**Product**
A ring-gantry radiotherapy linear accelerator with patient couch and ceiling-mounted surface cameras.

**Who needs it**
- Hospital radiotherapy departments that replace old machines in existing rooms.
- They want to image and treat in one position, with the patient shielded from moving parts.

**Treatment**
- X-ray beam of at least 5 MV, from any angle of a full circle, turning at 36°/s
- Field of at least 250 × 250 mm at the isocentre, in any orientation, its outline set in steps of 6 mm or less
- Beam axis within 1 mm of the isocentre at every angle
- kV and MV images in the treatment position
- Beam behind the patient cut to 1 % or less

**Patient**
- Patients up to 228 kg; clear bore of at least 900 mm
- Bare couch top no higher than 720 mm for transfer, rising to isocentre height
- Couch travel of at least 1,500 mm inward and 180 mm to each side
- At most 1.5 g/cm² of couch in a beam from below, over the middle 400 mm
- A push of 60 N on the bore stops gantry and couch
- Without power, staff can draw the patient out by hand

**Room**
- Ceiling at 2,730 mm; isocentre no higher than 1,250 mm
- Floor space 3,050 mm wide and 4,500 mm long, couch travel included
- Floor recess allowed: 1,900 × 900 mm, 350 mm deep
- Total mass up to 6,500 kg
- Supply: 400 V three-phase, 32 A; chilled water at 4 bar

**Business**
- 150 machines a year
- Factory cost up to €950,000 each; one-off tooling up to €500,000
- IEC 60601-2-1 applies

The designer's answer:

**What sets the size**

The patient weighs 228 × 9.81 = 2,237 N. The worst place is near the isocentre, with the couch fully in. The room's width limits what may turn: 3,050 mm leaves a radius of about 1,490 once covers and gaps are taken off.

1. **Source at 1,000 mm.** With shielding, the head then sweeps a radius of 1,350. A source at 1,200 would sweep 1,550, which is over the limit. The collimator ends 520 from the isocentre and the liner's outside lies at 510, so the bore can be 1,000.

2. **Isocentre at 1,100, over a pit.** The sweep reaches 250 below the floor, so a pit 1,700 × 780 and 300 deep is needed. Without a pit the isocentre would lie above 1,350, and the brief allows 1,250.

3. **Accelerator in line with the beam.** A guide lying flat would be lower but needs a bending magnet with its own supply. The sweep fits without one, so the cost aim rules it out. After a short first cell, four full copper cells stand half a wave apart at 2,998 MHz: 299,792 / (2 × 2,998) = 50 mm. With a 2.6 MW magnetron I estimate 5.8 MV.

**Turning three tonnes round a patient**

4. **One slewing bearing behind the rotor.** A second bearing in front would block access to head and leaves. The rotor is estimated at 3,200 kg. Even with all of it in the beam plane, the moment is 3,200 × 9.81 × 0.494 = 15.5 kN m. That adds 2 × 15,500 / (24 × 0.735) = 1.8 kN to the most loaded M16 screw.

5. **Direct drive.** Only 80 mm lies between rotor and stand. Magnets and four curved coil units fit there, with no gear mesh to wear or grease.

6. **Wind-up energy chain.** A slip ring passes power and data but not cooling water. A full circle needs only ±180°, so a chain rolling between drum and tray carries all four lines.

**Shaping and stopping the beam**

7. **Two layers of 10 mm leaves, offset by half a leaf.** This gives 5 mm steps. A single layer of 5 mm leaves, even in the lower place, would leave at most 4 × 2.26 = 9 mm from motor to motor in each of four staggered rows, and the motors are 10 across. The layers also cover each other's gaps. There are 114 tungsten leaves, each with its own motor.

8. **Beam stopper with 135 mm of lead, 710 across, in a steel case.** A tenth-value layer is about 57 mm of lead or 100 mm of steel. Lead alone passes 10^(-135/57) = 0.4 %. At a steel spoke, 85 of lead and 85 of steel pass 0.5 %. Steel alone would need 237 mm and weigh a fifth more. Tungsten is kept for the head, where room is short, because of its price.

**A couch that starts low and reaches far**

9. **Scissor lift on a fixed base.** Between floor plate and platform lie 278 mm, for 475 of travel. A column with two moving sections would keep only 40 of overlap. A base of this length that rolled back by 1,650 would make the machine 5,000 long, and the brief allows 4,500.

10. **Sandwich top.** Two 2 mm carbon plates on 45 mm of foam carry the load inside 1.5 mm polycarbonate shells. A moulded carbon shell would be one piece, but needs a large mould and an oven. The beam crosses 0.64 (carbon) + 0.36 (polycarbonate) + 0.27 (foam at 60 kg/m³) = 1.3 g/cm².

11. **Overhang.** The load lies 1,075 beyond the carriage's middle. From the patient, each front block carries 2,237/4 + 2,237 × 1,075 / (2 × 360) = 3.9 kN of its 26.5 kN.

12. **Covers that feel.** The funnel hangs on four force sensors and each back cover on four more. The liner bears on both.

**What each axis needs and gets**

- Gantry: reaching 36°/s in 3 s takes about 550 N m, and the remaining imbalance 70. Four coils give 4 × 300 × 0.912 = 1,090 N m. Two callipers brake the rim.
- Collimator: all leaves driven to one side load it with 69 N m; the drive gives 200.
- Leaf: the heavier one weighs 1.305 kg, or 12.8 N when it moves upright; the drive gives 15 N, with a 30 N peak.
- kV blades: 5 N against 30.
- Lift: an estimated 5,960 N against 6,200. At the lowest point the screw pulls 5,960 / tan 7.3° = 46.5 kN; its nut holds 180 kN. The 5,960 is weight alone; friction in the greased pivots adds about 4 × 0.1 × 46,500 × 0.015 / 1.29 = 216 N. That uses up nearly all the rated force, but the load falls as soon as the lift rises, and the gearmotor's peak is 9,000.
- Lateral: about 430 kg at 0.2 m/s² takes 90 N plus drag, against 1,000. A patient on the edge gives 2,237 × 0.265 = 593 N m; the front two of the five roller carriages hold 2 × 605 = 1,210, and 55 kN of weight.
- Longitudinal: 60 N plus drag, against 700. The ball screw can be driven back by hand once a red handle frees the brake.

**Making 150 a year**

- Stand, rotor and lift: S235 and S355 plate and tube, cut and welded. Bearing seats are ground after stress relief, with 0.4 mm of stock. Castings would need patterns.
- Housing and couch covers: thermoformed ABS, mostly 5 mm thick. Injection tools of this size would use up the tooling budget.
- Accelerator: copper, turned or milled, brazed in one heat. Cells are measured cold and skimmed first.
- Ring gear, pinions, rack: C45, hobbed or milled.
- Leaf combs: bronze, laser-cut, then broached.
- Patient aids: laser-cut ABS and moulded foam, on sawn aluminium bars.
- Bought: bearings, motors, screws, rails, magnetron, X-ray tube, panels, two-channel dose chamber, tungsten parts.

**Leads and hoses**

- Collimator leads are laced into a band that rolls between a drum and a tray wall, with a bend of R32.5.
- Four leads cross the lateral stage in a chain of R50, 6.25 times the thickest lead. Both ends are tied, so no plug takes a pull.

**Assembly and service**

1. Anchor the stand; fit bearing, coils and cabinets.
2. Bolt on the rotor; fit brakes and chain.
3. Fit stopper with the MV panel, head base, the sealed accelerator and its shields.
4. Hang turntable, ring gear and the bench-built leaf box. Two dowels in each joint carry the beam axis down.
5. Fit the kV tube, its panel and the rotor's cabinets; balance with trim weights.
6. Add cover frame, doors, funnel, liner and covers.
7. Build the couch upward, shimming each pivot; hang the cameras.

The doors swing 42° past the installed couch. Their hinges would go on to 55°, where the screens span about 3,150, which is 100 too wide for the room; steel stops welded behind the frame's posts catch them first. Sides, roof halves and backs come off singly.

**Check against the brief**

- Beam energy: 5.8 MV estimated; to be tested.
- Full circle: met, ±185°. Speed of 36°/s: to be tested.
- Field: met, 280 × 280, turned ±90°, in 5 mm steps.
- Isocentre within 1 mm: to be tested.
- Images: met, with one kV and one MV panel.
- Beam behind the patient: 0.5 % calculated at the worst place; to be tested.
- Patient of 228 kg: to be tested; the lift carries it with an estimated 4 % in reserve before friction, and 6,200 - 5,960 - 216 = 24 N after it. The lifted parts must be weighed before release; if they are heavier, the gearmotor needs a higher ratio.
- Bore: met, 1,000. Funnel, liner and backs overlap by at least 10, which shields the patient from the rotor.
- Couch top: met, 641 to 1,116 high; 1,650 inward and 208 to each side, or 180 in the bore.
- Couch in the beam: met, 1.3 g/cm².
- Stop at 60 N: sensors set to 50 N; to be tested. A push on the liner spreads over funnel and backs, so the controller must add up all twelve.
- Release by hand: provided; the pull is to be tested.
- Ceiling and isocentre height: met, 2,633 and 1,100.
- Floor space: met, 2,766 × 4,055 with the doors shut. Open for service, each door's screen reaches 1,383 + 300 sin 42° - 108 cos 42° + 8 = 1,511 from the middle, so they span 3,022. The side cameras under the ceiling span 3,020; hung 60 further out, they would span 3,140. They stand 78 nearer along the same line of sight, which narrows their view by 4 %. The open doors leave about 280 beside the couch at the floor, and 650 from a height of 600 up. Service access and camera view are to be tested.
- Recess: met, 1,700 × 780 × 300 against 1,900 × 900 × 350.
- Mass: met by estimate, 4,800 kg. A sum over the parts comes nearer 5,500, still under 6,500; to be weighed.
- Supply: to be tested. 32 A is 22 kW, and the rotor's 25 A line only 17, so modulator (8 kW) and kV generator (15 kW) must not draw full power together; the rotor controller needs a lock-out between them. Water: to be tested.
- IEC 60601-2-1: to be tested.
- Cost: not costed, nor are tooling and the hours for 150 a year; all three must be added up from quotes and work plans. Welded plate, formed covers, lead and the sandwich top serve it.

Weak spots that I accept, save where a change is named:

- The top sags an estimated 6 mm under the full patient.
- The full inward stroke is allowed only from 350 of lift, which leaves 125 of height adjustment.
- At that height, with the couch fully to one side, the knee support's handle has only 0.5 mm to the bore, which the top's sag and the pins' play can use up. A hand on it would be crushed, so with the top in the bore the controller holds the couch to 180 each way. With the sag that leaves 500 - √(463² + 98²) = 27; ISO 13854 asks 25 for a finger but 100 for a hand, which only the bore's 50 N stop can save: to be tested with the couch moving sideways. This stays open: the squeeze at 40 mm/s has to be worked out, and the couch slowed in the bore if it is too hard.
- The gantry has no hard stop. Switches at 187° and the brakes must act before the chain runs out at 222°. If they fail, live leads and hoses tear: a buffered stop must catch the rotor after 187 + 12 = 199°, where the brakes halt it from full speed, and before 222°. That is more than half a turn each way, so the stop must itself travel; its place and load are still to be worked out.
- Leaf drives have little rated force left for friction: 15 - 12.8 = 2.2 N. A leaf's drag in its combs must be measured, and the motors geared lower if it is more.
- The cavity sizes are calculated and want a cold test.

The model below doesn't have the gantry stop yet, which holds up its release.

design.py (build123d, millimetres) builds the pieces and their assembly, and ends with product, the parts list, where each made piece names the folder of its shop programs. Its other words: bodies: what moves as one, the first standing still; joins: how the copies of a body hold; joints: a tree, each at 0 in the pose drawn; stops: copies that meet at the end of a range; loops: pins that close a linkage; couples: gears, screws, belts and cables; cables: drawn only; order: each copy with the way it comes from, and how far; show: about six seconds of the product at work; stands: false if it is held, hung or bolted down; mounted: what a wall, door or bench holds; slings: cloth or cord fast to two bodies; carries: the load of its use; yearly: how many are made in a year; spec: the ratings, loads, sizes and flows of such a product; drives: what moves each axis; tools: tool points with their payload; unit: two parts of one bought reducer or screw; tolerances: datums, sizes and fits that matter, by piece. Part 1 of 7:

FILE: design.py
"""Ring-gantry radiotherapy system: housing, rotor with accelerator and imagers, three-axis couch, ceiling cameras."""

import math
from collections import defaultdict, namedtuple
from contextlib import contextmanager
from functools import cache, partial

from build123d import *


# x runs across the couch, y into the bore, z up from the floor. The isocentre lies over the origin.
# The rotor sweeps a radius of 1350, so the machine stands over a floor pit, 1700 wide and 300 deep, from 370 before the isocentre to 410 behind it.
# That leaves 50 round all that turns, hoses included. The pit is the builder's work and is left out
ISO_Z = 1100
BORE_R = 500
SOURCE_R = 1000  # both X-ray sources, from the isocentre
PANEL_R = 540  # both imaging panels, from the isocentre
PAYLOAD_KG = 228
GANTRY_TURN, COLLIMATOR_TURN = 185, 90
LIFT_TRAVEL, LATERAL_TRAVEL, LONG_TRAVEL = 475, 208, 1650

# All screws in metal are set with medium thread-locker; those that bear on a plastic cover get 0.5 N m only.
# Metric screws: pitch, clearance hole, ISO 4762 head, key, counterbore
METRIC = {3: (0.5, 3.4, 5.5, 2.5, 6.5), 4: (0.7, 4.5, 7, 3, 8), 5: (0.8, 5.5, 8.5, 4, 10), 6: (1, 6.6, 10, 5, 11), 8: (1.25, 9, 13, 6, 15),
          10: (1.5, 11, 16, 8, 18), 12: (1.75, 13.5, 18, 10, 20), 16: (2, 17.5, 24, 14, 26)}
LEAD_IN = 0.5
DOWELS, DOWEL_FITS = {"Dowel": (10, 24), "Small dowel": (6, 16)}, (-0.03, 0.02)  # reamed to press, and to slip
DOWEL_HOLES = [round(d + fit, 2) for d, _ in DOWELS.values() for fit in DOWEL_FITS]

# Housing
WALL = 5
DRAFT, SEAM, GLUE_LINE = 3, 3, 0.08
HOUSE_X, HOUSE_PEAK, HOUSE_BOTTOM, ROOF_PITCH, HOUSE_EDGE = 1380, 2640, 15, 25, 70
SKIRT_Z = 30  # the covers' lower edge
FRONT_Y, DOOR_SEAM_Y, BACK_SEAM_Y = -715, -450, 400
ROOF_SEAM_X = 1315
BACK_Y, BACK_BEVEL_Y, BACK_BEVEL, BACK_FLARE = 720, 365, 35, 38
FACET_SLOPE, APRON_SLOPE, KICK_SLOPE, KICK_Z = 12.5, 9, 30, 200
KICK_X, KICK_TOP, KICK_WALL = 505, 222, 3
NOTCH_X, NOTCH_BLEND, KICK_COVER_X, KICK_COVER_Y = 304, 16, 297, -560  # the doors swing past the couch; behind it a fixed cover fills their notch
HEX_X, HEX_Z, HEX_CORNER, HEX_LAND = 805, 870, 60, 30  # the funnel's outline about the isocentre, and the flat round it
HEX_GAP, RETURN_DRAFT, RETURN_BLEND = 4, 1.5, 18  # the doors' return round the funnel
FUNNEL_LIP, LIP_R, STUD_HEAD = 5, 20, 1.5
MOUTH = {0: 700, 65: 683, 90: 660}  # the funnel's mouth: direction of a side, and its distance
FUNNEL_ROWS = [(-40, 672, 1.33), (0, 655, 1), (40, 638, 0.69), (90, 615, 0.36), (145, 588, 0.12), (200, 558, 0.02),
               (255, 530, 0), (305, 511, 0), (345, 502.5, 0), (365, BORE_R, 0), (395, 497, 0)]  # depth, radius, share of the hexagon
FUNNEL_DEPTH, MOUTH_BLEND = 365, 30
FUNNEL_Y = FRONT_Y - STUD_HEAD - 2 * GLUE_LINE - WALL
LINER_R, LINER_T, LINER_LAP = 506.3, 4, 10
LUG_SEAT = [(321, 512.15), (333, 509.65), (345, 507.65)]  # depth and radius along the funnel's back, with the glue
LINER_LUGS, LINER_LUG, LINER_LUG_R = (60, 120, 240, 300), (20, 26, 6, 2.3), 523  # width, foot, arm and toe; where the arm lies on the funnel's lug
LASER_ROW, LASER_WINDOW = 4, 12.5  # the set-up lasers look through the funnel at this row
BADGE, BADGE_Z = (280, 62, 3), 740
LAMP_X, LAMP_BARS, LAMP_DOTS, LAMP_LENS = 742, (141, 173, 205), (77, 256), (44, 16, 2)
LAMP_BOARD, LAMP_BOARD_Z, LAMP_STUDS, LAMP_GAP = (24, 290), 160, (-130, 130), 8
FACET_T, GUIDE_T, GUIDE_W, LIGHT_LINE, LIGHT_HALO = 2, 8, 70, 12, 4
FACET_IN, FACET_OUT = 19, 478  # a facet's edges, from the flat round the funnel
FACET_KNEE_Z, FACET_TIP_Z, FACET_TIP_R = 698, 214, 55
STUD_INSET = 30
SCREEN, SCREEN_X, SCREEN_Z, SCREEN_Y = (424, 274, 30), 1072, 1388, -756
DISPLAY, PICTURE, BEZEL_WALL = (400, 250, 28), (380, 230), 3
WEDGE, VESA = 130, 100  # VESA 100 with M4
SPEAKER_SLOT, SPEAKER_X, SPEAKER_Z = (140, 8), 945, 1548
STRIP, STRIP_AT = (500, 10, 5), (Pos(460, GUIDE_W + 26), Pos(GUIDE_W + 30, -60) * Rot(0, 0, 90))  # behind the top and side facets
STRIP_HOLE = [tuple((place * Pos(-STRIP[0] / 2 - 35, 0)).position)[:2] for place in STRIP_AT]
IO_BOX, IO_BOX_X, LAMP_PLUG = (130, 80, 30), 1080, -110

# Cover frame
TUBE, TUBE_WALL = 40, 5
PORTAL_Y, PORTAL_INSET, PORTAL_FOOT = (-435, 280), 60, 48
CLEAT, CLEAT_HOLE, CLEAT_PITCH = (80, 20, 65), 10, 50
CLEAT_Z, CLEAT_ALONG = (440, 1100, 1800), (250, 1200)
DOOR_CLEAT_L, DOOR_CLEAT_SCREWS, KICK_CLEAT_X = 112, (18, 62), 150
HINGE_AT, HINGE_Z, DOOR_SWING = (HOUSE_X + SEAM, DOOR_SEAM_Y + SEAM / 2), (340, 950, 1650), 42  # the doors turn about their own seams, and their screens stay within the room's 3050
HINGE_ARC, HINGE_GUIDE, HINGE_SWING, LEAF_T, DOOR_LOCK = (95, 110, 16), 22, 55, 8, (32, 48, 30)
RIDGE_PLATE, RIDGE_SCREWS, RIDGE_PURLIN = (170, 250, 10), (50, 140), 230
COVER_ARM, COVER_ARM_END = (40, 30, 3), 630
TOUCH_SENSOR, TOUCH_AT, LASER_R, LASER_H, LASER_BRACKET = (40, 24), (757, 400), 660, 35, 50
PANEL_POST = (20, PORTAL_INSET - TUBE / 2 - WALL)
SIDE_GUARD, GUARD_T, GUARD_GAP = (240, 60), 5, 0.5  # height and legs; it stands this far off the cover
FAN, FAN_AT, FAN_SCREWS = (172, 51), (850, 1700), 162
BACK_POST_D, BACK_POSTS = 30, [(400, 180), (1000, 560), (985, 1560), (300, 2120)]
BUS_WAYS = (15, 65, 140, 160)  # the way in which the bus passes the touch sensor on each
POST_X = HOUSE_X - PORTAL_INSET
RIDGE_Z = HOUSE_PEAK - PORTAL_INSET / math.cos(math.radians(ROOF_PITCH))
EAVE_Z = RIDGE_Z - POST_X * math.tan(math.radians(ROOF_PITCH))

# Ceiling cameras
CEILING_Z, POLE_D, ROSE_D, ROSE_T = 2730, 70, 180, 6
POD_SIDE = [(315, -80, 70), (315, 96, 50), (140, 44, 150)]  # the right half of the seam's outline, with its radii: a flat belly and a waisted top
POD_FRONT, POD_BACK = (88, 1080, 18), (-126, 2200, 32)  # the hollow front and the round back: y in the middle, radius in plan, radius of the edge
POD_SEAM_Y, POD_SEAM, POD_TILT, POD_WALL = -62, 1, 33, 3
MIDDLE_POD, SIDE_POD, SIDE_POD_TURN = (0, -1725, 2153), (1290, -1493, 2271), 66  # the side pods stay within the room's 3050
POD_PLATE, POD_PLATE_SCREWS, SCANNER = (140, 120, 6), (114, 80), (500, (-92, 55), (-58, 20))
POLE_SOCKET, POLE_BEVEL = (89, 9, 100), POD_TILT + DRAFT
POD_VENTS, POD_VENT, POD_SWITCH, POD_WINDOW = (10, 22), (50, 5, -40), (44, 12, -2), (190, 20, -36)  # pitch and count; length, width and height of each slot
POD_LENS, POD_SOCKET = (240, 26, 34), (232, -2, 24)  # x, z and diameter
POD_SCREW_X, POD_SCREW_IN, POD_LAMPS = 185, 9, (-80, -48)  # the lid's screws lie this far behind the seam

# Stand, main bearing and direct drive
SOLE, SOLE_Y, ANCHOR_X = (215, 120, 20), (-390, 500), 975
BEAM, BEAM_WALL, FOOT_X, FOOT_SPAN = 120, 8, 1080, (-460, 635)
STAND_Y, STAND_T, STAND_BORE_R = 530, 40, 770
STAND_Z = SOLE[2] + BEAM
STAND_OUTLINE = [(FOOT_X + BEAM / 2 - 15, STAND_Z), (FOOT_X + BEAM / 2 - 15, 900), (1160, 960), (1160, 1480), (480, 2180)]
COLUMN, COLUMN_X, COLUMN_H, GUSSET = (80, 60, 5), 1070, 1340, (430, 620, 20)
RING_R, RING_W, RING_STEP, RING_BOLT_R, RING_BOLTS = (700, 765, 840), 56, 8, (735, 808), 24  # bore, raceway, outside
STAND_SEAT, ROTOR_SEAT, SEAT_T, RING_PILOT = (780, 845), (710, 770), 8, 4  # the bore of each seat centres a ring
SERVICE_ANGLE = 35  # where a driver reaches through the rotor
MACHINING_STOCK = 0.4  # weldments are stress-relieved and straightened to this, and their seats ground
MOTOR_R, MOTOR_RING, MAGNET, MAGNETS, AIR_GAP = 900, (20 - MACHINING_STOCK, 70), (12, 48), 16, 1.5
MOTOR_BOND = 0.15  # the glue under magnets and scale
COIL_R, COIL_BOLT_R, COIL_SPAN, COIL_ANGLES = 985, 969, 36, (25, 155, 215, 325)
READ_HEAD_ANGLES, LOCK_ANGLE, LOCK_R = (70, 110), 50, 1010
DRUM_R, DRUM_L, TRAY_R, TRAY_L, WRAP_T = 680, 204, 930, 84, 3
TRAY_POST_D, TRAY_POST_R, TRAY_POST_ANGLES = 30, 950, (20, 65, 110, 155, 200, 255, 300, 340)
WRAP_Y, FEED_R, FEED_ANGLES = 545, 630, (159, 218)
CHAIN, CHAIN_BEND, CHAIN_ENDS, CHAIN_LANES = (44, 76), 10, (135, 215), (11, 28, 46, 64)  # section; angles of the bend and of both ends; its four leads
CHAIN_R = (DRUM_R + WRAP_T + 0.2 + CHAIN[0] / 2, TRAY_R - 1 - CHAIN[0] / 2)
BEND_SHARE = CHAIN_R[0] / sum(CHAIN_R)  # the bend turns this share of the rotor's angle, so the inner run lasts to 222 degrees
SWITCH_LEAD = 4.4  # the chain's bend enters a switch's field this far ahead of its centre
SWITCH_ANGLES = [CHAIN_BEND - SWITCH_LEAD + s * BEND_SHARE * (GANTRY_TURN + 2) for s in (1, -1)]  # the brakes need 12 degrees more from full speed
CARRIER_ROLLER, CARRIER_ROLLERS = 150, 14
TRAY_PORTS, DRUM_PORTS = (228, 232, 236, 240), (157, 161, 216, 220)  # data, power, water in and out
GROMMETS = {"Grommet": 24, "Small grommet": 16}
STAND_HOLE, MANIFOLD, MANIFOLD_AT = (960, 490), (110, 40, 80), (-540, 165)
STAND_BOX, STAND_BOX_AT, STAND_WINDOW = (280, 200, 105), (865, 290), (210, 200, 30)

# Rotor; heights are measured from the isocentre
ROTOR_Y, ROTOR_T, ROTOR_R, ROTOR_BORE_R = 410, 40, 1070, 570
SHELF_Z, SHELF_T, SHELF_X, SHELF_FRONT, CHEEK_T, CHEEK_ROOT = 830, 40, 450, -260, 20, 480
STOPPER_SHELF_T = 30
HEAD_SEATS, SEAT_DEPTH = (290, 390), MACHINING_STOCK  # the faces for head base and turntable
STOPPER, STOPPER_WALL, STOPPER_FLOOR, STOPPER_LID, FILLER_D = (750, 170), 10, 20, 15, 60  # covers the field's corners at any turn of the collimator
STOPPER_RIB, RIB_DOVETAIL, STOPPER_RIBS = (150, 50, 12), (30, 50, 25), 6  # a dovetail's neck, foot and depth
TRIM_WEIGHT, TRIM_STACKS, TRIM_R, TRIM_ANGLE, TRIM_ON_SHELF = (200, 160, 40), (4, 3, 3), 925, 130, [(-350, -160), (-350, 280)]
MV_PANEL, KV_PANEL = (500, 500, 42), (920, 490, 46)  # active 430 x 430 and 860 x 430
IMAGER_SHELF_T, TUBE_SHELF_R, TUBE_SHELF_W, PANEL_SHELF_W, IMAGER_SHELF_FRONT = 20, 880, 360, 640, -200
MODULATOR, ROTOR_BOX, ROTOR_BOX_R = (230, 480, 520), (230, 280, 440), 875

# Beam line
HEAD_D, HEAD_BORE, HEAD_BOLT_R, HEAD_WINDOW = 280, 70, 120, 200
CHAMBER, CHAMBER_ROOM, PRIMARY, TARGET_PILOT = (120, 30), (130, 42), (100, 80), 3
SHIELD_D, SHIELD_BORE, SHIELD_T = 320, 170, 90
TARGET_SHIELD, SHIELD_LAP, SHIELD_SCREWS = (106, 168, 110), 8, [(63 * math.cos(math.radians(a)), 63 * math.sin(math.radians(a))) for a in (70, 110)]
SHIELD_CAP, SHIELD_COLLAR, COLLAR_PORT, CAP_BOLT_R, CAP_ANGLES = (240, 30), (280, 45), 14, 105, (65, 180, 295)
# A standing-wave guide for 2998 MHz: five cells half a wave apart, the first shorter for the slow electrons, with a flat coupling cavity between each two
# Every cavity is bored to that frequency with its own holes, so the pi/2 mode fills all cells evenly; 0.01 on a bore is 0.4 MHz.
# Cells and pairs of discs are measured cold and skimmed to 1 MHz before brazing; the cells are then dented to their last tenths.
CELL_D, CELL_PITCH, BUNCHER_L, CELL_SEAT, IRIS_D, COUPLER = 104, 50, 23, 74, 10, 2
CELL_BORES = {"End cell": 71.24, "Accelerator cell": 70.9, "Coupler cell": 70.42, "Buncher cell": 71.08}
CELLS = ("End cell", "Accelerator cell", "Coupler cell", "Accelerator cell", "Buncher cell")  # from the target up
DISC_T, CELL_SPIGOT, NOSE, COUPLING_CAVITY = 3.5, 1.5, (22, 14, 6), (73.46, 2)  # the nose's root, tip and length; the recess in each disc
COUPLING_HOLE, COUPLING_HOLE_R, TUNER, BRAZE_GAP = 18, 25, (6, 3), 0.05  # 2 % of coupling; a tuning hole and the wall round its point
FEED_SLOT, FEED_WALL_X = (26.5, 16), 38  # a coupling factor of 1.7, which 100 mA of beam brings near to a match
WINDOW_T = 16.3  # half a guide wave in alumina of permittivity 9.9
GUN_POTTING, LEAD_SLEEVE, CAP_RELIEF = 8, (20, 8, 44), (80, 6)  # the silicone's wall; diameter, bore and reach of its sleeve; the recess over it
AFC_AT, PROBES = (350, -160), [(455, 0, -41), (350, -90, -48)]  # the circulator's forward and reflected couplers
END_FLANGE_D, END_FLANGE_T, GUN_H, GUN_PILOT, GUN_RING_D = 140, 15, 56, (36, 5), 60
WAVEGUIDE, WAVEGUIDE_L, WAVE_FLANGE, WAVE_SOCKET = (76, 38, 2), 176, (114, 76, 8), 6  # WR284
WAVE_SCREWS = [(u * x, v * y) for x, y in ((48.6, 14.7), (32.5, 29.5)) for u in (1, -1) for v in (1, -1)] + [(0, 29.5), (0, -29.5)]  # CPR284
CIRCULATOR_X, CIRCULATOR_DROP, CIRCULATOR_W = 520, 50, 120
FIELD = 280
WAVE_SEAL = (2.6, 1.5)  # the groove for a 2 mm seal
PORT_AT, PORT_D, PORT_L = 140, 16, 30  # the pumping ports in the waveguide's narrow walls
WATER_AT, WATER_PIPE, WATER_Z = [(-31, v) for v in (-31, 31)], (8, 1, 283), (6, 10)  # heights of the cross bore and of the pipes' ends
WATER_PLUG_D, EARTH_STUD_H = 8.5, 14
JAW_H, JAW_OUT, JAW_SCREWS = 54, 66, (104, 96)

# Collimator
TURNTABLE_D, TURNTABLE_W, TURNTABLE_STEP, TURNTABLE_BOLT_R = (210, 296, 380), 38, 4, (125, 172)
MODULE, GEAR_TEETH, PINION_TEETH, GEAR_W, PINION_W, BACKLASH = 2, 200, 24, 30, 20, 0.1
GEARMOTOR_SHAFT, GEARMOTOR_PILOT, GEARMOTOR_SCREWS, KEY = 16, 48, (48, 66), (5, 10.3)
BOX_TOP_T, BOX_X, BOX_Y, BOX_WALL, BOX_BOTTOM = 20, 313, 85, 12, 520
COMB_X, COMB_T, TENON, MORTISE_HEAD = (74, 166), 4, (6, 150), 12
LEAF_H, LEAF_PITCH, LEAF_GAP, LEAF_END_R, TONGUE = 77, 10, 0.1, 230, (1.5, 3)  # the pitch is that at the isocentre
LEAF_BODY, LEAF_RELIEF = 130, 0.25  # the length that can enter the beam; behind it both faces are ground back, so that the tails can't rub
LAYERS = {"Upper": (280, 29), "Lower": (390, 28)}  # top edge from the source, pairs
MOTOR_ROWS, LEAF_MOTOR, LEAF_NUT, NUT_SHOULDER, MOTOR_BANK_T = (14, 46, 30, 62), (10, 48), (8, 6.2, 2.6), 2, 8
SIDE_SHIELD, SIDE_SHIELD_GAP, SIDE_SHIELD_REACH = (116, 362, 420), 0.3, 218  # length, and its step and end from the source; it shades this far out at the isocentre
SIDE_SHIELD_SEAT, SIDE_SHIELD_SCREWS = 378, (80, 20)  # where it begins to lie on the wall, from the source
LEAF_SENSOR, SENSOR_AT = (40, 17), (120, 371.5)  # between the layers: from the beam, and from the source
LEAF_BOARD, LEAF_BOARD_X, BOARD_T, BOARD_GAP = (250, 150), 150, 1.6, 10
BAND_LEADS, BAND_BEND, BAND_EXIT = (3, 3, 7, 7, 7, 7), 290, 20  # the laced leads, from the bottom up; the angle of their bend, and how far they turn in behind the drum
BAND_R, BAND_WALL, BAND_ROOM, BAND_PLATE_T, BAND_GAP = (219, 291), 12, 40, 3, 2  # the band rolls between these radii; the gap between drum and tray
BAND_DRUM, BAND_DRUM_H, BAND_DRUM_SCREWS, BAND_EAR = (230, 235, 343), 60, (255, 285), (75, -225)  # angles of the tongue's tip, its root and the far end
BAND_TRAY, BAND_TRAY_SCREWS = (211, 215, 342), (219, 235, 305, 338)
STOP_POST, STOP_POST_BORE, STOP_POST_Y, STOP_SCREW, OVERTURN = (32, 60), 10, 62, 12, 2  # it stands this far behind the pinion, and is met this far past the range
BLADE_PLATE, BLADE_WINDOW, BLADE_POSTS, BLADE_RISE = (300, 300, 6), 124, 270, 70
BLADE, FACING_T, BLADE_TRAVEL, SLIDE, SLIDE_AT = (64, 130, 3), 2, 60, (170, 30, 24), (55, 92)
BOWTIE = (130, 60, 28)

# Couch covers
COUCH_EDGE, COLLAR_BLEND = 16, 12
BASE_X, BASE_Y, BASE_Z, BASE_CORNER = 290, (-2430, -722), (10, 180), 100
PEDESTAL_Y, PEDESTAL_CORNER = (-2380, -820), 80
COLLAR_X, COLLAR_Z = 250, 195
LIFT_COVER_X, LIFT_COVER_Z = 273, (292, 366)
BELLOWS_FOLDS, BELLOWS_FOLD = 9, 18
CRADLE_X, CRADLE_Y, CRADLE_Z, CRADLE_SEAM_Z = 295, (-3130, -800), (372, 565), 528
TAIL_Y, TAIL_RISE, TAIL_CHAMFER = -2560, 12, (80, 130)  # the belly's bevel begins here and climbs toward the tail
KEYPAD, KEYPAD_Y, STOP_Y, KEYPAD_Z = (400, 86, 3), -1170, -1475, 474
STOP_PLATE = (120, KEYPAD[1], 2)
TOUCH_EDGE, TOUCH_EDGE_Y, EDGE_LEAD = (8, 1), (-2260, -960), 6  # how far it stands out beside and below the belly
DUCT_T, DUCT_R, DUCT_Z, DUCT_Y = 2, 10, 174, (-790, -708, -628)  # its front edge, and its rear edge on top and at the floor

# Couch top
TOP_W, TOP_Y, TOP_Z, TOP_CORNERS = 530, (-3120, -725), 641, (110, 70)
RIM_H, TOP_EDGE, TOP_JOINT_Y, TOP_JOINT = 15, 3, -2820, 1.5  # the cross joint between the shell and its foot end
HAND_HOLE, HAND_AT = (150, 44), (187, -3036)
INDEX_PITCH, INDEX_FIRST, INDEX_COUNT, INDEX_D, NOTCH_LIP = 140, -940, 13, 10, 4.5
KEEL_Z, TOP_WALL, KEEL_INSET, KEEL_SLOPE, NOSE_Y, NOSE_RISE = 589, 1.5, 24, 35, -1300, 2
SADDLE_X, SADDLE_Y, SADDLE_T = 200, (-3010, -2525), 20
CARBON_T, CARBON_X, CARBON_END, KEEL_CARBON_END, CORE_SLOPE = 2, 255, -735, -775, 30
POST_Y, POST_SECTION, POST_Z, POST_FLANGE, POST_SCREWS = -2961, (54, 44, 9), 1325, (62, 52, 8), (-17, 17)
HEAD_AF, HEAD_L, HEAD_Z, HEAD_TILT = 68, 112, 1404, 15

# Positioning aids
BAR, BAR_NOTCHES, BAR_PINS, INDEX_SEAT, INDEX_L = (556, 25, 5), (7, 11), (-115, 115), 9.96, 16
LEG_PLATE_W, LEG_PLATE_Y, LEG_PLATE_BOW, LEG_SLOT, AID_T = 500, (-2640, -1770), 28, (250, 30, -2582), 12
AID_PIN_X, AID_PITCH, AID_FIRST, AID_COUNT, FEET_INDEX, KNEE_INDEX = 170, 40, -2540, 18, 3, 14  # two rows of holes, and the ones in use
KNEE_ROWS = [(-2295, 22), (-2250, 78), (-2110, 124), (-1950, 150), (-1870, 144), (-1800, 92), (-1775, 30)]  # y, height
KNEE_X, KNEE_PLATE_T, HANDLE_Y = 228, 8, -1960
FOOT_BASE_Y, FOOT_BASE_T, FOOT_TRAY, FOOT_PIVOT = (-2520, -2302), 8, (468, (-15, 178), 15), (-2478, 26)  # the pivot's y, and its height over the base
FOOT_TILTS, FOOT_TILT, FOOT_LOCK_R = (0, 4, 8, 12), 8, 160  # the angles that the tray can be set to
FOOT_CHEEK = [(-42, 0), (-28, 42, 25), (70, 82, 150), (180, 80, 45), (190, 25, 40), (176, 0)]  # from the pivot, and from the base
FOOT_BOARD = [(234, -10, 4), (230, 106, 10), (200, 106, 20), (127, 36, 25)]  # from the pivot
FEET_X, FEET_L, FEET_H, FEET_EDGE, FEET_TOE = 222, 192, 162, 30, 19
SOLE_T, HEEL_Z, FEET_RIBS, MIDDLE_RIB_FALL = 58, 45, (32, 148), 23  # the sole wall, the heels' floor, and both sides of a trough
THUMB_SCREW = (6, 25, 22, 12)  # thread and length; the head's diameter and height
HEAD_REST_Y, HEAD_REST = -900, (160, 250, 45)
NECK_ROWS = [(-122, 50), (-100, 88), (-50, 72), (20, 88), (80, 66), (122, 40)]  # y, height

# Lift
FLOOR_X, FLOOR_Y, FLOOR_T = 274, (-2400, -730), 22
LIFT_SEAT_Z, RAIL_SEAT_W, DRIVE_SEAT, SEAT_CORNER = 20, 24, (184, 210), 10.5  # the seats that are milled in the welded floor plate
FLOOR_RIB, FLOOR_RIB_X, FLOOR_RIB_Y = (120, 10), 206, (-2150, -830)
ANCHORS = [(243, -2300), (243, -1600), (243, -880), (130, -2080), (130, -1880)]  # M20; four stand round the screw's bearing
PLATFORM_X, PLATFORM_Z, PLATFORM_T = 257, 300, 15
ARM_L, ARM_W, ARM_BELLY, ARM_T, INNER_ARM_X, BUSH_FLANGE = 1300, 70, 110, 30, 130, 3
PIVOT_D, BUSH_D, BUSH_PRESS, PIVOT_Y, PIVOT_Z = 30, 36, 0.09, -930, (85, 250)
BRACE, BRACE_AT = 40, 470
LUG_T, LUG_L, PIN_SEAT, PIN_HEAD, THRUST_BLOCK = 30, 130, 29, (44, 6), (73, 95, 25)
FACING, SHIM, HEAD_GAP = (80, 1), (42, 2), 1.5  # thrust faces, milled after welding; the shim pack, picked from 0.5 to 3.5 to leave 0.1 of play
LIFT_RAIL_X, LIFT_RAIL_L, TROLLEY_L = 75, 320, 70
ARM_ANGLE = math.degrees(math.asin((PIVOT_Z[1] - PIVOT_Z[0]) / ARM_L))
FOOT_Y = PIVOT_Y - math.sqrt(ARM_L**2 - (PIVOT_Z[1] - PIVOT_Z[0]) ** 2)
FOOT_TRAVEL = PIVOT_Y - math.sqrt(ARM_L**2 - (PIVOT_Z[1] - PIVOT_Z[0] + LIFT_TRAVEL) ** 2) - FOOT_Y
OUTER_ARM_X = INNER_ARM_X + ARM_T + BUSH_FLANGE
LUG_X, OUTER_SEAT_X = (x + FACING[1] - BUSH_FLANGE - SHIM[1] for x in (INNER_ARM_X, OUTER_ARM_X))  # the faces that the shims lie on
LIFT_RAIL_Y, LIFT_SCREW_H = round(FOOT_Y + FOOT_TRAVEL / 2), PIVOT_Z[0] - LIFT_SEAT_Z
LIFT_BEARING_Y, AMPLIFIER = -1950, (200, 230, 70)
# Rail width, rail height, screw, height over the carriage, carriage width and length, its hole pattern and screw
RAIL_20, RAIL_25, RAIL_PITCH = (20, 17.5, 5, 30, 44, 77, (36, 32), 5), (23, 22, 6, 40, 48, 84, (35, 35), 6), 120
ROLLER_RAIL = (*RAIL_25[:5], 98, *RAIL_25[6:])
# Screw, lead, nut body, nut length, flange, bolt circle, journal, drive end, length of the fixed bearing
LIFT_SCREW, LONG_SCREW, NUT_FLANGE_T = (40, 10, 63, 110, 93, 78, 30, 22, 66), (25, 10, 40, 60, 62, 51, 20, 14, 45), 12
LOCK_THREAD_L, DRIVE_END_L, COUPLING_L, MOTOR_PLATE_T, LIFT_KEY = 20, 30, 56, 20, (6, 13.5)
LIFT_MOTOR, LONG_MOTOR = (100, 290, 70, 70), (60, 170, 50, 49.5)  # square, length, pilot, square of its screws
RELEASE_AT = (60, -2937)  # the handle that frees the top, under the cradle's tail

# Lateral and longitudinal stages
CROSS_RAIL_Y, CROSS_RAIL_L, LATERAL_Y = (-2200, -2080, -1960, -1125, -1025), 2 * LATERAL_TRAVEL + ROLLER_RAIL[5], -1600
RACK, RACK_SCREWS = (480, 25, 30), 5
COVER_SLOT, PINION_SLOT, KEYHOLE_D, COVER_POSTS = (484, 11.5), 44, 60, (440, 800)
RISER, RAIL_STOP, ANCHOR_AT, PILLAR_NECK = (56, 10), (48, 45, 4), (22, -1500), 9
BED_X, BED_Y, BED_T = 160, (-3025, -825), 15
LONG_BEAM, LONG_RAIL_X, LONG_RAIL_L = (40, 80), 140, 2140
CARRIAGE_Y, CARRIAGE_L, CARRIAGE_T, BLOCK_SPAN, FIN_T = -2750, 450, 16, 360, 4
FIN_SCREWS = (36, 12)
LONG_SCREW_X, LONG_SCREW_H, LONG_BEARING_Y, NUT_BLOCK = -75, 44, -2640, (70, 40)
END_T, DECK_Z, DECK_T, DECK_LIP, FIN_GAP = 20, 558, 3, 23, 1.7
DECK_RIB, DECK_RIBS, RIB_SLEEVE = (80, 20, 2), (84, 4), (12, 18)  # box section; pitch and count
DECK_X, SHOULDER_X = SADDLE_X - FIN_GAP, SADDLE_X + FIN_T + FIN_GAP  # the fins' slots are too narrow for a finger
BED_Z = CRADLE_Z[0] + WALL + BED_T
CARRIAGE_Z = BED_Z + LONG_BEAM[1] + RAIL_25[3]
SENSOR_HOLE = (-110, -1460)
LEAD_X, LEAD_Y, CRADLE_BOX_Y = 10, -1400, -1270  # where the leads pass from the platform into the cradle, and where they branch

# The lateral stage's energy chain lies on its side on the platform, with its bend toward +x
CROSS_CHAIN, CROSS_CHAIN_ROOM, CROSS_CHAIN_R = (15, 40), (10, 33), 50  # section outside and inside; radius of the bend
LINK_PITCH, LINKS, END_LINK, SPARE_RUN = 16, 25, 10, 4  # the spare is what is left of the moving run at the stop
CROSS_LANES, CROSS_LEAD_D, LEAD_BEND = (32.5, 25.5, 17, 8.5), 8, 25  # its four leads: their heights, the thickest, and the radius of their fixed bends
CHAIN_BRACKET, BRACKET_SCREWS, BRACKET_GAP = (38, 36, 5), (13, 29), 1  # its screws, from the chain's end
CHAIN_ANCHOR, ANCHOR_SCREW_Y, LEAD_WINDOW = (40, 4), 26, (70, 60, 15)  # the anchor is a stock angle
DRIVER_Y, DRIVER_T, MOVING_END_X = -1346, 16, -21
TIE_TONGUE, TIE, TIE_HEAD, TIE_AT = (20, 6), (4.8, 1.3), (5.6, 8, 7.9), 6  # at each end the leads are tied to a tongue, this far from its tip
MOVING_RUN = LATERAL_TRAVEL / 2 + SPARE_RUN
FIXED_RUN = round(LINKS * LINK_PITCH - math.pi * CROSS_CHAIN_R - MOVING_RUN)
MOVING_RUN_Y = DRIVER_Y + DRIVER_T / 2 + CHAIN_BRACKET[2] + BRACKET_GAP + CROSS_CHAIN[0] / 2
CROSS_BEND_AT = (MOVING_END_X + END_LINK + MOVING_RUN, MOVING_RUN_Y + CROSS_CHAIN_R)
FIXED_END_X, FIXED_RUN_Y = CROSS_BEND_AT[0] - FIXED_RUN - END_LINK, MOVING_RUN_Y + 2 * CROSS_CHAIN_R
DRIVER_TONGUE_X = MOVING_END_X - LEAD_BEND + CROSS_LEAD_D / 2  # the face that the leads lie on


# ---------------------------------------------------------------- shared features
RIGHT, LEFT, BACK, FRONT, UP, DOWN = (1, 0, 0), (-1, 0, 0), (0, 1, 0), (0, -1, 0), (0, 0, 1), (0, 0, -1)
SIDES = (1, -1)
STANDING = (Align.CENTER, Align.CENTER, Align.MIN)
HOLES = defaultdict(dict)  # each piece's screw holes, entered by bolt(): mouth, direction, diameter, depth
THREADS = defaultdict(dict)  # each piece's tapped holes
SOCKETS = defaultdict(dict)  # each piece's sockets, entered by lead(): place, lead diameter


def sin(a):
    return math.sin(math.radians(a))


def cos(a):
    return math.cos(math.radians(a))


def tan(a):
    return math.tan(math.radians(a))


def on(x=0, y=0, z=0, up=UP, right=None):
    """A place whose z points along up and whose x points along right."""
    return Plane((x, y, z), x_dir=right or (BACK if abs(Vector(up).X) > 0.99 else RIGHT), z_dir=up).location


def grid(a, b, x=0, y=0):
    """The four corners of a hole pattern, a by b."""
    return [(x + i * a / 2, y + j * b / 2) for i in SIDES for j in SIDES]


def circle_of(radius, count, start=0):
    return [(radius * cos(start + 360 * k / count), radius * sin(start + 360 * k / count)) for k in range(count)]


def row_of(pitch, count):
    return [pitch * (k - (count - 1) / 2) for k in range(count)]


def both_sides(half):
    """A symmetric outline from its right half, given from the bottom up."""
    return [*half, *((-x, y) for x, y in half[::-1] if x)]


def block(x, y, z, mode=Mode.ADD):
    """A box between limits; a single number is a centred width."""
    (x0, x1), (y0, y1), (z0, z1) = (sorted(s) if isinstance(s, tuple) else (-s / 2, s / 2) for s in (x, y, z))
    with Locations((x0, y0, z0)):
        Box(x1 - x0, y1 - y0, z1 - z0, align=Align.MIN, mode=mode)


def boss(d, z0, z1, at=((0, 0),), plane=Plane.XY, mode=Mode.ADD):
    """Round bosses that stand on a plane."""
    with Locations(*(plane.location * Pos(x, y, min(z0, z1)) for x, y in at)):
        Cylinder(d / 2, abs(z1 - z0), align=STANDING, mode=mode)


def bore(d, z0, z1, at=((0, 0),), plane=Plane.XY):
    boss(d, z0, z1, at, plane, Mode.SUBTRACT)


def outline(points, radius=0, mode=Mode.ADD):
    """A polygon in the current sketch; a third number is that corner's own radius."""
    flat = [p[:2] for p in points]
    turning = sum(a[0] * b[1] - a[1] * b[0] for a, b in zip(flat, flat[1:] + flat[:1]))
    with BuildSketch() as shape:
        Polygon(*(flat if turning > 0 else flat[::-1]), align=None)
        for p in points:
            if r := p[2] if len(p) > 2 else radius:
                fillet(shape.vertices().sort_by_distance((p[0], p[1], 0))[0], r)
    add(shape.sketch, mode=mode)


def turned(profile):
    """Revolves a half section of (radius, z) about z."""
    with BuildSketch(Plane.XZ) as half:
        outline(profile)
    revolve(half.sketch, Axis.Z)


def screw_holes(piece):
    """Clearance holes, counterbores and tapped holes for the screws that the assembly puts in this piece."""
    for d, depth in sorted({h[2:] for h in HOLES[piece].values()}):
        with Locations(*(Plane(mouth, z_dir=way).location for mouth, way, *size in HOLES[piece].values() if size == [d, depth])):
            Cylinder(d / 2, depth, align=STANDING, mode=Mode.SUBTRACT)


def sockets(piece):
    """A sleeve wherever a lead is plugged into this unit."""
    for place, d in SOCKETS[piece].values():
        boss(d + 6, -2, 10, plane=Plane(place))
        bore(d + 1, 0, 10, plane=Plane(place))


def rounded_body(faces, radius, inset=0):
    """The convex body behind faces (point, outward normal) with every edge rounded; inset gives the inside of its wall."""
    with BuildPart() as body:
        Box(9000, 9000, 9000)
        for point, normal in faces:
            way = Vector(normal).normalized()
            split(bisect_by=Plane(Vector(point) - way * radius, z_dir=way), keep=Keep.BOTTOM)
        offset(amount=radius - inset, kind=Kind.ARC)
    return body.part


def mirrored(faces):
    """Faces of the right side, with those of the left."""
    return [*faces, *(((-p[0], *p[1:]), (-n[0], *n[1:])) for p, n in faces if n[0])]


def shell_of(body, wall, x, y, z):
    """A formed skin: the body less its inside, trimmed to limits."""
    add(body(0))
    add(body(wall), mode=Mode.SUBTRACT)
    block(x, y, z, Mode.INTERSECT)


def make_screw(d, length):
    """ISO 4762."""
    _, _, head, key, _ = METRIC[d]
    with BuildPart() as screw:
        boss(d, -length, 0)
        boss(head, 0, d)
        with BuildSketch(Plane.XY.offset(d)):
            RegularPolygon(key / 2, 6, major_radius=False)
        extrude(amount=-d / 2, mode=Mode.SUBTRACT)
    return screw.part


def make_button_screw(d, length):
    """ISO 7380."""
    with BuildPart() as screw:
        with BuildSketch(Plane.XZ):
            with BuildLine():
                Polyline((0.4 * d, 0.55 * d), (0, 0.55 * d), (0, -length), (d / 2, -length), (d / 2, 0), (0.95 * d, 0), (0.95 * d, 0.1 * d))
                RadiusArc((0.95 * d, 0.1 * d), (0.4 * d, 0.55 * d), -d)
            make_face()
        revolve(axis=Axis.Z)
        with BuildSketch(Plane.XY.offset(0.55 * d)):
            RegularPolygon(0.3 * d, 6, major_radius=False)
        extrude(amount=-0.4 * d, mode=Mode.SUBTRACT)
    return screw.part


def make_nut():
    """ISO 4032 M5."""
    with BuildPart() as nut:
        with BuildSketch():
            RegularPolygon(4, 6, major_radius=False)
            Circle(2.5, mode=Mode.SUBTRACT)
        extrude(amount=4.7)
    return nut.part


# ---------------------------------------------------------------- housing
ROOF_WAY = (sin(ROOF_PITCH), 0, cos(ROOF_PITCH))
FLAT_X, FLAT_Z = HEX_X + HEX_LAND, HEX_Z + HEX_LAND / cos(ROOF_PITCH)


def leaning(way, angle):
    """The normal of a front face that falls back toward way."""
    return (way[0] * sin(angle), -cos(angle), way[2] * sin(angle))


SIDE_FACET = Plane((FLAT_X, FRONT_Y, ISO_Z), x_dir=(cos(FACET_SLOPE), sin(FACET_SLOPE), 0), z_dir=leaning(RIGHT, FACET_SLOPE))
TOP_FACET = Plane((0, FRONT_Y, ISO_Z + FLAT_Z), x_dir=(cos(ROOF_PITCH), 0, -sin(ROOF_PITCH)), z_dir=leaning(ROOF_WAY, FACET_SLOPE))
KICK = Plane((0, FRONT_Y, KICK_Z), x_dir=RIGHT, z_dir=leaning(DOWN, KICK_SLOPE))


def hexagon(grow):
    x, z = HEX_X + grow, HEX_Z + grow / cos(ROOF_PITCH)
    shoulder = z - x * tan(ROOF_PITCH)
    return both_sides([(0, -z), (x, -shoulder), (x, shoulder), (0, z)])


@cache
def front_body(inset):
    """Both doors: a shallow six-sided pyramid with a rounded rim, and a deep return round the funnel."""
    faces = [((0, FRONT_Y, 0), FRONT), ((0, 0, 0), BACK), ((0, DOOR_SEAM_Y, HOUSE_BOTTOM), leaning(DOWN, 90 - DRAFT / 2)),
             ((HOUSE_X, DOOR_SEAM_Y, 0), leaning(RIGHT, 90 - DRAFT)), ((0, DOOR_SEAM_Y, HOUSE_PEAK), leaning(ROOF_WAY, 90 - DRAFT)),
             ((0, FRONT_Y, ISO_Z - FLAT_Z), leaning((ROOF_WAY[0], 0, -ROOF_WAY[2]), APRON_SLOPE)),
             *((tuple(p.origin), tuple(p.z_dir)) for p in (SIDE_FACET, TOP_FACET, KICK))]
    with BuildPart() as opening:
        with BuildSketch():
            outline(hexagon(inset + HEX_GAP), HEX_CORNER + inset + HEX_GAP)
        extrude(amount=400, taper=RETURN_DRAFT)
    with BuildPart() as front:
        add(rounded_body(mirrored(faces), HOUSE_EDGE, inset))
        add(Plane((0, FRONT_Y - 10, ISO_Z), x_dir=RIGHT, z_dir=BACK) * opening.part, mode=Mode.SUBTRACT)
        fillet(front.faces().sort_by(Axis.Y)[0].inner_wires()[0].edges(), RETURN_BLEND - inset)
    return front.part


@cache
def door_body(inset):
    """With the notch for the couch."""
    mouth, depth = NOTCH_X + inset, 350
    with BuildPart() as doors:
        add(front_body(inset))
        with BuildSketch():
            outline(both_sides([(0, FRONT_Y - 10), (mouth, FRONT_Y - 10), (mouth - depth * tan(RETURN_DRAFT), FRONT_Y - 10 + depth), (0, FRONT_Y - 10 + depth)]))
        extrude(amount=ISO_Z, both=True, mode=Mode.SUBTRACT)
        cheeks = [f for f in doors.faces().filter_by(GeomType.PLANE) if abs(f.normal_at().X) > 0.99 and abs(f.center().X) < mouth]
        fillet([f.edges().sort_by(Axis.Y)[0] for f in cheeks], NOTCH_BLEND - inset)
    return doors.part


@cache
def house_body(inset, draft=0):
    """Sides, roof and bevelled back."""
    faces = [((0, FRONT_Y, 0), FRONT), ((0, BACK_Y, 0), BACK), ((0, BACK_Y, HOUSE_BOTTOM), leaning(DOWN, 90 + draft)), ((HOUSE_X, 0, 0), RIGHT), ((0, 0, HOUSE_PEAK), ROOF_WAY),
             ((HOUSE_X, BACK_BEVEL_Y, 0), leaning(RIGHT, 90 + BACK_BEVEL)), ((0, BACK_BEVEL_Y, HOUSE_PEAK), leaning(ROOF_WAY, 90 + BACK_BEVEL))]
    return rounded_body(mirrored(faces), HOUSE_EDGE, inset)

@cache
def back_body(inset):
    """The back, with the bore's rear flare"""
    throat, knee = BACK_SEAM_Y + SEAM, 45
    knee_r = BORE_R + knee * tan(DRAFT)
    mean, half = (BACK_FLARE + DRAFT) / 2, (BACK_FLARE - DRAFT) / 2
    r, y = knee_r + inset * cos(mean) / cos(half), throat + knee - inset * sin(mean) / cos(half)
    with BuildPart() as back:
        add(house_body(inset, DRAFT))
        with BuildSketch(Plane((0, 0, ISO_Z), x_dir=LEFT, z_dir=DOWN)):
            outline([(0, y - 150), (r - 150 * tan(DRAFT), y - 150), (r, y, 80 - inset), (r + 320 * tan(BACK_FLARE), y + 320), (0, y + 320)])
        revolve(axis=Axis((0, 0, ISO_Z), BACK), mode=Mode.SUBTRACT)
        fillet(back.faces().filter_by(Plane.XZ).sort_by(Axis.Y)[-1].inner_wires()[0].edges(), 40 - inset)
    return back.part


@cache
def make_right_door():
    with BuildPart() as door:
        shell_of(door_body, WALL, (SEAM / 2, 2 * HOUSE_X), (2 * FRONT_Y, DOOR_SEAM_Y), (SKIRT_Z, HOUSE_PEAK))
        screw_holes("Right door")
    return door.part


def make_left_door():
    with BuildPart() as door:
        add(make_right_door())
        mirror(about=Plane.YZ, mode=Mode.REPLACE)
    return door.part


def make_kick_cover():
    """Stays in place between couch and funnel when the doors open."""
    with BuildPart() as cover:
        shell_of(front_body, WALL, 2 * KICK_COVER_X, (2 * FRONT_Y, KICK_COVER_Y), (SKIRT_Z, ISO_Z))
    return cover.part


def make_right_kick_plate():
    """Laps the door where the couch meets it."""
    with BuildPart() as plate:
        shell_of(lambda inset: front_body(inset - KICK_WALL - 2 * GLUE_LINE), KICK_WALL, (NOTCH_X + NOTCH_BLEND + WALL, KICK_X), (2 * FRONT_Y, DOOR_SEAM_Y), (SKIRT_Z, KICK_TOP))
    return plate.part


def make_left_kick_plate():
    with BuildPart() as plate:
        add(make_right_kick_plate())
        mirror(about=Plane.YZ, mode=Mode.REPLACE)
    return plate.part


def make_right_side():
    with BuildPart() as side:
        shell_of(house_body, WALL, (ROOF_SEAM_X, 2 * HOUSE_X), (DOOR_SEAM_Y + SEAM, BACK_SEAM_Y), (SKIRT_Z, HOUSE_PEAK))
        screw_holes("Right side")
    return side.part


def make_left_side():
    with BuildPart() as side:
        add(make_right_side())
        mirror(about=Plane.YZ, mode=Mode.REPLACE)
    return side.part


def make_right_roof():
    with BuildPart() as roof:
        shell_of(house_body, WALL, (SEAM / 2, ROOF_SEAM_X - SEAM), (DOOR_SEAM_Y + SEAM, BACK_SEAM_Y), (ISO_Z, HOUSE_PEAK))
        screw_holes("Right roof")
    return roof.part


def make_left_roof():
    with BuildPart() as roof:
        add(make_right_roof())
        mirror(about=Plane.YZ, mode=Mode.REPLACE)
    return roof.part


@cache
def make_right_back():
    with BuildPart() as back:
        shell_of(back_body, WALL, (SEAM / 2, 2 * HOUSE_X), (BACK_SEAM_Y + SEAM, 2 * BACK_Y), (SKIRT_Z, HOUSE_PEAK))
        vents = [(FAN_AT[0] + u, FAN_AT[1] + v) for u, v in circle_of(42, 9) + circle_of(72, 15)]
        bore(24, -BACK_Y, WALL - BACK_Y, vents, Plane.XZ)  # the fan's own guard lies behind them
        screw_holes("Right back")
    return back.part


def make_left_back():
    with BuildPart() as back:
        add(make_right_back())
        mirror(about=Plane.YZ, mode=Mode.REPLACE)
    return back.part


def funnel_radius(row, angle):
    sides = {(s * a + half) % 360: d for a, d in MOUTH.items() for s in SIDES for half in (0, 180)}
    mouth = sum((max(cos(angle - a), 0) / d) ** 60 for a, d in sides.items()) ** (-1 / 60)
    return FUNNEL_ROWS[row][1] + (mouth - FUNNEL_ROWS[1][1]) * FUNNEL_ROWS[row][2]


def funnel_slope(row, angle):
    before, after = max(row - 1, 0), min(row + 1, len(FUNNEL_ROWS) - 1)
    return (funnel_radius(after, angle) - funnel_radius(before, angle)) / (FUNNEL_ROWS[after][0] - FUNNEL_ROWS[before][0])


@cache
def funnel_room(grow):
    """The room before the funnel, z into the bore from its flange; grown by the wall, it reaches the funnel's back."""
    sections = []
    for k, (depth, _, _) in enumerate(FUNNEL_ROWS):
        points = []
        for a in range(-90, 270, 5):
            r = funnel_radius(k, a)
            around = (funnel_radius(k, a + 1) - funnel_radius(k, a - 1)) / (r * math.radians(2))
            r += grow * math.hypot(1, funnel_slope(k, a), around)
            points.append(Vector(r * cos(a), r * sin(a), depth))
        sections.append(Face(Wire([Edge.make_spline(points, periodic=True, parameters=list(range(len(points) + 1)))])))
    with BuildPart() as room:
        with BuildSketch(Plane.XY.offset(-60)):
            outline(hexagon(grow + 60 * tan(DRAFT)), HEX_CORNER + grow)
        extrude(amount=60 + grow, taper=DRAFT)
        fillet(room.faces().sort_by(Axis.Z)[-1].edges(), LIP_R + grow)
        loft(sections)
    return room.part


def blend_mouth(builder, grow):
    flange = builder.faces().filter_by(Plane.XY).filter_by_position(Axis.Z, grow - 1, grow + 1)[0]
    fillet(flange.inner_wires()[0].edges(), MOUTH_BLEND - grow)


def funnel_body():
    """What the funnel is formed over."""
    with BuildPart() as body:
        add(funnel_room(0))
        blend_mouth(body, 0)
    return body.part


def make_funnel():
    with BuildPart() as funnel:
        add(funnel_room(WALL))
        block(2 * HOUSE_X, 2 * HOUSE_X, (-FUNNEL_LIP, FUNNEL_DEPTH), Mode.INTERSECT)
        add(funnel_room(0), mode=Mode.SUBTRACT)
        for grow in (0, WALL):
            blend_mouth(funnel, grow)
        bore(10, 0, WALL, [(s * LAMP_X, z) for s in SIDES for z in LAMP_BARS + LAMP_DOTS] + [(0, BADGE_Z)])
        screw_holes("Funnel")
    return funnel.part


LINER_Y = (FUNNEL_Y + FUNNEL_DEPTH - LINER_LAP, BACK_SEAM_Y + SEAM + 1.6 * LINER_LAP)


def make_liner():
    """Screwed to the funnel by four lugs; its rear end slides on the back covers' throat. Both ends thus bear on touch sensors."""
    with BuildPart() as liner:
        with BuildSketch():
            Circle(LINER_R + LINER_T)
            Circle(LINER_R, mode=Mode.SUBTRACT)
        extrude(amount=LINER_Y[1] - LINER_Y[0])
    return liner.part


def make_funnel_lug():
    """Bonded on the funnel's back; x is the depth in the funnel and y the radius"""
    with BuildPart() as lug:
        with BuildSketch():
            with BuildLine():
                ThreePointArc(*LUG_SEAT)
                Polyline(LUG_SEAT[-1], (LUG_SEAT[-1][0], LINER_LUG_R), (LUG_SEAT[0][0], LINER_LUG_R), LUG_SEAT[0])
            make_face()
        extrude(amount=LINER_LUG[0])
        screw_holes("Funnel lug")
    return lug.part


def make_liner_lug():
    """Its foot is bonded on the liner with its toe against the liner's edge, and its arm reaches forward over the funnel's lug"""
    width, foot, arm, toe = LINER_LUG
    edge, seat, tip = LINER_Y[0] - FUNNEL_Y, LINER_R + LINER_T, LUG_SEAT[0][0]
    with BuildPart() as lug:
        with BuildSketch():
            outline([(edge - toe, seat - toe), (edge, seat - toe), (edge, seat), (edge + foot, seat), (edge + foot, LINER_LUG_R + arm, 6),
                     (tip, LINER_LUG_R + arm), (tip, LINER_LUG_R), (edge - toe, LINER_LUG_R, 2)])
        extrude(amount=width)
        screw_holes("Liner lug")
    return lug.part


def on_facet(plane, x, z, height=GUIDE_T):
    """Where a point of the front view lies on a facet."""
    o, n = plane.origin + plane.z_dir * height, plane.z_dir
    p = plane.to_local_coords(Vector(x, o.Y - ((x - o.X) * n.X + (z - o.Z) * n.Z) / n.Y, z))
    return (p.X, p.Y)


def facet_corners(plane, inner=0, outer=0, seam=-SEAM / 2):
    """A facet's corners, with its inner edges, outer edge and seams moved outward by so much."""
    def hip(run):
        return (FLAT_X + run, ISO_Z + FLAT_Z + run / cos(ROOF_PITCH) - (FLAT_X + run) * tan(ROOF_PITCH))

    if plane is SIDE_FACET:
        corners = [(FLAT_X + FACET_OUT, FACET_TIP_Z), hip(FACET_OUT), hip(FACET_IN), (FLAT_X + FACET_IN, FACET_KNEE_Z)]
        moves = [outer, seam, inner, inner]
    else:
        corners = [hip(FACET_OUT), *((0, ISO_Z + FLAT_Z + run / cos(ROOF_PITCH)) for run in (FACET_OUT, FACET_IN)), hip(FACET_IN)]
        moves = [outer, seam, inner, seam]
    points = [Vector(on_facet(plane, x, z, 0)) for x, z in corners]
    normals = [(b - a).cross(Vector(UP)).normalized() for a, b in zip(points, points[1:] + points[:1])]
    moved = []
    for k, p in enumerate(points):
        m, n, a, b = normals[k - 1], normals[k], moves[k - 1], moves[k]
        moved.append((p.X + (a * n.Y - b * m.Y) / m.cross(n).Z, p.Y + (b * m.X - a * n.X) / m.cross(n).Z))
    return moved


WEDGE_AT = on_facet(SIDE_FACET, SCREEN_X, SCREEN_Z, GUIDE_T + FACET_T)
WEDGE_L = (SIDE_FACET.location * Pos(*WEDGE_AT, GUIDE_T + FACET_T)).position.Y - (SCREEN_Y + BEZEL_WALL + DISPLAY[2])


def make_side_facet():
    with BuildPart() as facet:
        with BuildSketch():
            outline([(*p, r) for p, r in zip(facet_corners(SIDE_FACET), (FACET_TIP_R, 10, 10, 40))])
            with Locations(on_facet(SIDE_FACET, SPEAKER_X, SPEAKER_Z)):
                SlotOverall(*SPEAKER_SLOT, mode=Mode.SUBTRACT)
        extrude(amount=FACET_T)
        screw_holes("Side facet")
    return facet.part


def make_top_facet():
    with BuildPart() as facet:
        with BuildSketch():
            outline(facet_corners(TOP_FACET), 10)
        extrude(amount=FACET_T)
    return facet.part


def make_side_light_guide():
    """An opal frame behind the facet; its edge shows as the light line."""
    with BuildPart() as guide:
        with BuildSketch():
            outline([(*p, r) for p, r in zip(facet_corners(SIDE_FACET, LIGHT_LINE, LIGHT_HALO), (FACET_TIP_R + LIGHT_HALO, 10, 10, 40))])
            outline(facet_corners(SIDE_FACET, -GUIDE_W, -GUIDE_W, -GUIDE_W), 10, Mode.SUBTRACT)
            with Locations(((FACET_IN + FACET_OUT) / 2, WEDGE_AT[1])):
                Rectangle(FACET_OUT - FACET_IN - GUIDE_W, WEDGE + 20)  # bears the screen
        extrude(amount=GUIDE_T)
        screw_holes("Side light guide")
    return guide.part


def make_top_light_guide():
    with BuildPart() as guide:
        with BuildSketch():
            outline(facet_corners(TOP_FACET, LIGHT_LINE, LIGHT_HALO), 10)
            outline(facet_corners(TOP_FACET, -GUIDE_W, -GUIDE_W, -GUIDE_W), 10, Mode.SUBTRACT)
        extrude(amount=GUIDE_T)
        screw_holes("Top light guide")
    return guide.part


def make_light_strip():
    with BuildPart() as strip:
        block(*STRIP[:2], (0, STRIP[2]))
    return strip.part


def make_facet_stud():
    with BuildPart() as stud:
        boss(20, 0, STUD_HEAD)
        boss(5, 0, 20)
    return stud.part


def make_touch_sensor():
    """The funnel hangs on four of these and touches nothing else that is fixed; 50 N on it or on the liner stop gantry and couch."""
    with BuildPart() as sensor:
        boss(TOUCH_SENSOR[0], 0, TOUCH_SENSOR[1])
        boss(8, 0, TOUCH_SENSOR[1] + 12)
    return sensor.part


def make_rear_touch_sensor():
    """Each back cover hangs on four of these and touches nothing else that is fixed; 50 N on the bore's rear flare stop gantry and couch too."""
    with BuildPart() as sensor:
        boss(TOUCH_SENSOR[0], 0, TOUCH_SENSOR[1])
        boss(8, -12, 0)
        screw_holes("Rear touch sensor")
    return sensor.part


def make_bonding_standoff():
    with BuildPart() as standoff:
        boss(38, 0, STUD_HEAD)
        boss(6, 0, LAMP_GAP)
        screw_holes("Bonding standoff")
    return standoff.part


def make_door_box():
    return small_unit("Door box", *IO_BOX)


def make_badge():
    with BuildPart() as badge:
        with BuildSketch():
            RectangleRounded(*BADGE[:2], 12)
        extrude(amount=BADGE[2])
    return badge.part


def make_badge_lamp():
    with BuildPart() as lamp:
        block(120, 20, (0, 6))
    return lamp.part


def make_lamp_lens():
    with BuildPart() as lens:
        with BuildSketch():
            SlotOverall(*LAMP_LENS[:2])
        extrude(amount=LAMP_LENS[2])
    return lens.part


def make_lamp_board():
    with BuildPart() as board:
        block(*LAMP_BOARD, (0, BOARD_T))
        bore(3.2, 0, BOARD_T, [(0, v) for v in LAMP_STUDS])
    return board.part


def make_setup_laser():
    """Its beam leaves along x; three fine screws tilt and shift it, and stay locked."""
    with BuildPart() as laser:
        block(LASER_BRACKET, LASER_BRACKET, (0, 8))
        block(44, 24, (0, LASER_H + 12))
        boss(16, -30, 30, [(0, LASER_H)], Plane.YZ)
        boss(8, 0, LASER_H + 20, [(-14, -6), (-14, 6), (14, 0)])
        screw_holes("Setup laser")
    return laser.part


def make_laser_window():
    with BuildPart() as window:
        boss(16, -1.5, -0.2)
        boss(LASER_WINDOW - 0.1, -1, WALL)
    return window.part


@cache
def bezel_body(inset):
    w, h, depth = SCREEN
    faces = [((0, 0, depth), UP), ((0, 0, -80), DOWN), ((w / 2, 0, 0), (1, 0, tan(DRAFT))), *(((0, s * h / 2, 0), (0, s, tan(DRAFT))) for s in SIDES)]
    return rounded_body(mirrored(faces), 8, inset)


def make_bezel():
    with BuildPart() as bezel:
        shell_of(bezel_body, BEZEL_WALL, 2 * SCREEN[0], 2 * SCREEN[1], (0, 2 * SCREEN[2]))
        with BuildSketch():
            RectangleRounded(*PICTURE, 5)
        extrude(amount=SCREEN[2], mode=Mode.SUBTRACT)
    return bezel.part


def make_touchscreen():
    with BuildPart() as screen:
        block(*DISPLAY[:2], (0, DISPLAY[2]))
        screw_holes("Touchscreen")
    return screen.part


def make_screen_wedge():
    """Holds a screen square to the room on the sloping facet"""
    with BuildPart() as wedge:
        block(WEDGE, WEDGE, (0, 2 * WEDGE_L))
        split(bisect_by=Plane((0, 0, WEDGE_L), z_dir=(-tan(FACET_SLOPE), 0, 1)), keep=Keep.BOTTOM)
        bore(24, 0, 2 * WEDGE_L)
        screw_holes("Screen wedge")
    return wedge.part


def tube(w, h, wall, length, start=0, end=0, corner=None):
    """A box section along z, its ends mitred about y."""
    corner = corner or 1.5 * wall
    with BuildSketch(Plane.XY.offset(-w)) as section:
        RectangleRounded(w, h, corner)
        RectangleRounded(w - 2 * wall, h - 2 * wall, corner - wall, mode=Mode.SUBTRACT)
    extrude(section.sketch, length + 2 * w)
    split(bisect_by=Plane((0, 0, 0), z_dir=(-tan(start), 0, 1)), keep=Keep.TOP)
    split(bisect_by=Plane((0, 0, length), z_dir=(-tan(end), 0, 1)), keep=Keep.BOTTOM)


EAVE_MITRE = (90 - ROOF_PITCH) / 2
FRAME_TUBES = {"Frame post": (EAVE_Z - PORTAL_FOOT, 0, EAVE_MITRE), "Rafter": (POST_X / cos(ROOF_PITCH), -ROOF_PITCH, EAVE_MITRE),
               "Purlin": (PORTAL_Y[1] - PORTAL_Y[0] - TUBE, 0, 0), "Outrigger": (POST_X - TUBE / 2 - FOOT_X - GUSSET[2] / 2 - 2, 0, 0),
               "Kick rail": (2 * FOOT_X + GUSSET[2], 0, 0)}  # length, mitres
ARM_FACE_Y = PORTAL_Y[0] + TUBE / 2 - COVER_ARM[1]
FUNNEL_PILLAR_L = ARM_FACE_Y - FUNNEL_Y - WALL - TOUCH_SENSOR[1]
LASER_BRACKET_L = ARM_FACE_Y - FUNNEL_Y - FUNNEL_ROWS[LASER_ROW][0] - LASER_H
KICK_RAIL_Y, KICK_CLEAT_Z = PORTAL_Y[0] + 7, STAND_Z - CLEAT[1] / 2  # the rail lies behind the doors' returns
KICK_CLEAT_L = KICK_RAIL_Y + TUBE / 2 - FRONT_Y - (KICK_Z - KICK_CLEAT_Z) * tan(KICK_SLOPE) - WALL / cos(KICK_SLOPE)


def frame_tube(piece):
    with BuildPart() as member:
        tube(TUBE, TUBE, TUBE_WALL, *FRAME_TUBES[piece])
        bore(5, TUBE / 2 - TUBE_WALL, TUBE / 2, [(0, 150)], Plane.XZ)  # vent for welding
        screw_holes(piece)
    return member.part


def make_frame_post():
    return frame_tube("Frame post")


def make_rafter():
    return frame_tube("Rafter")
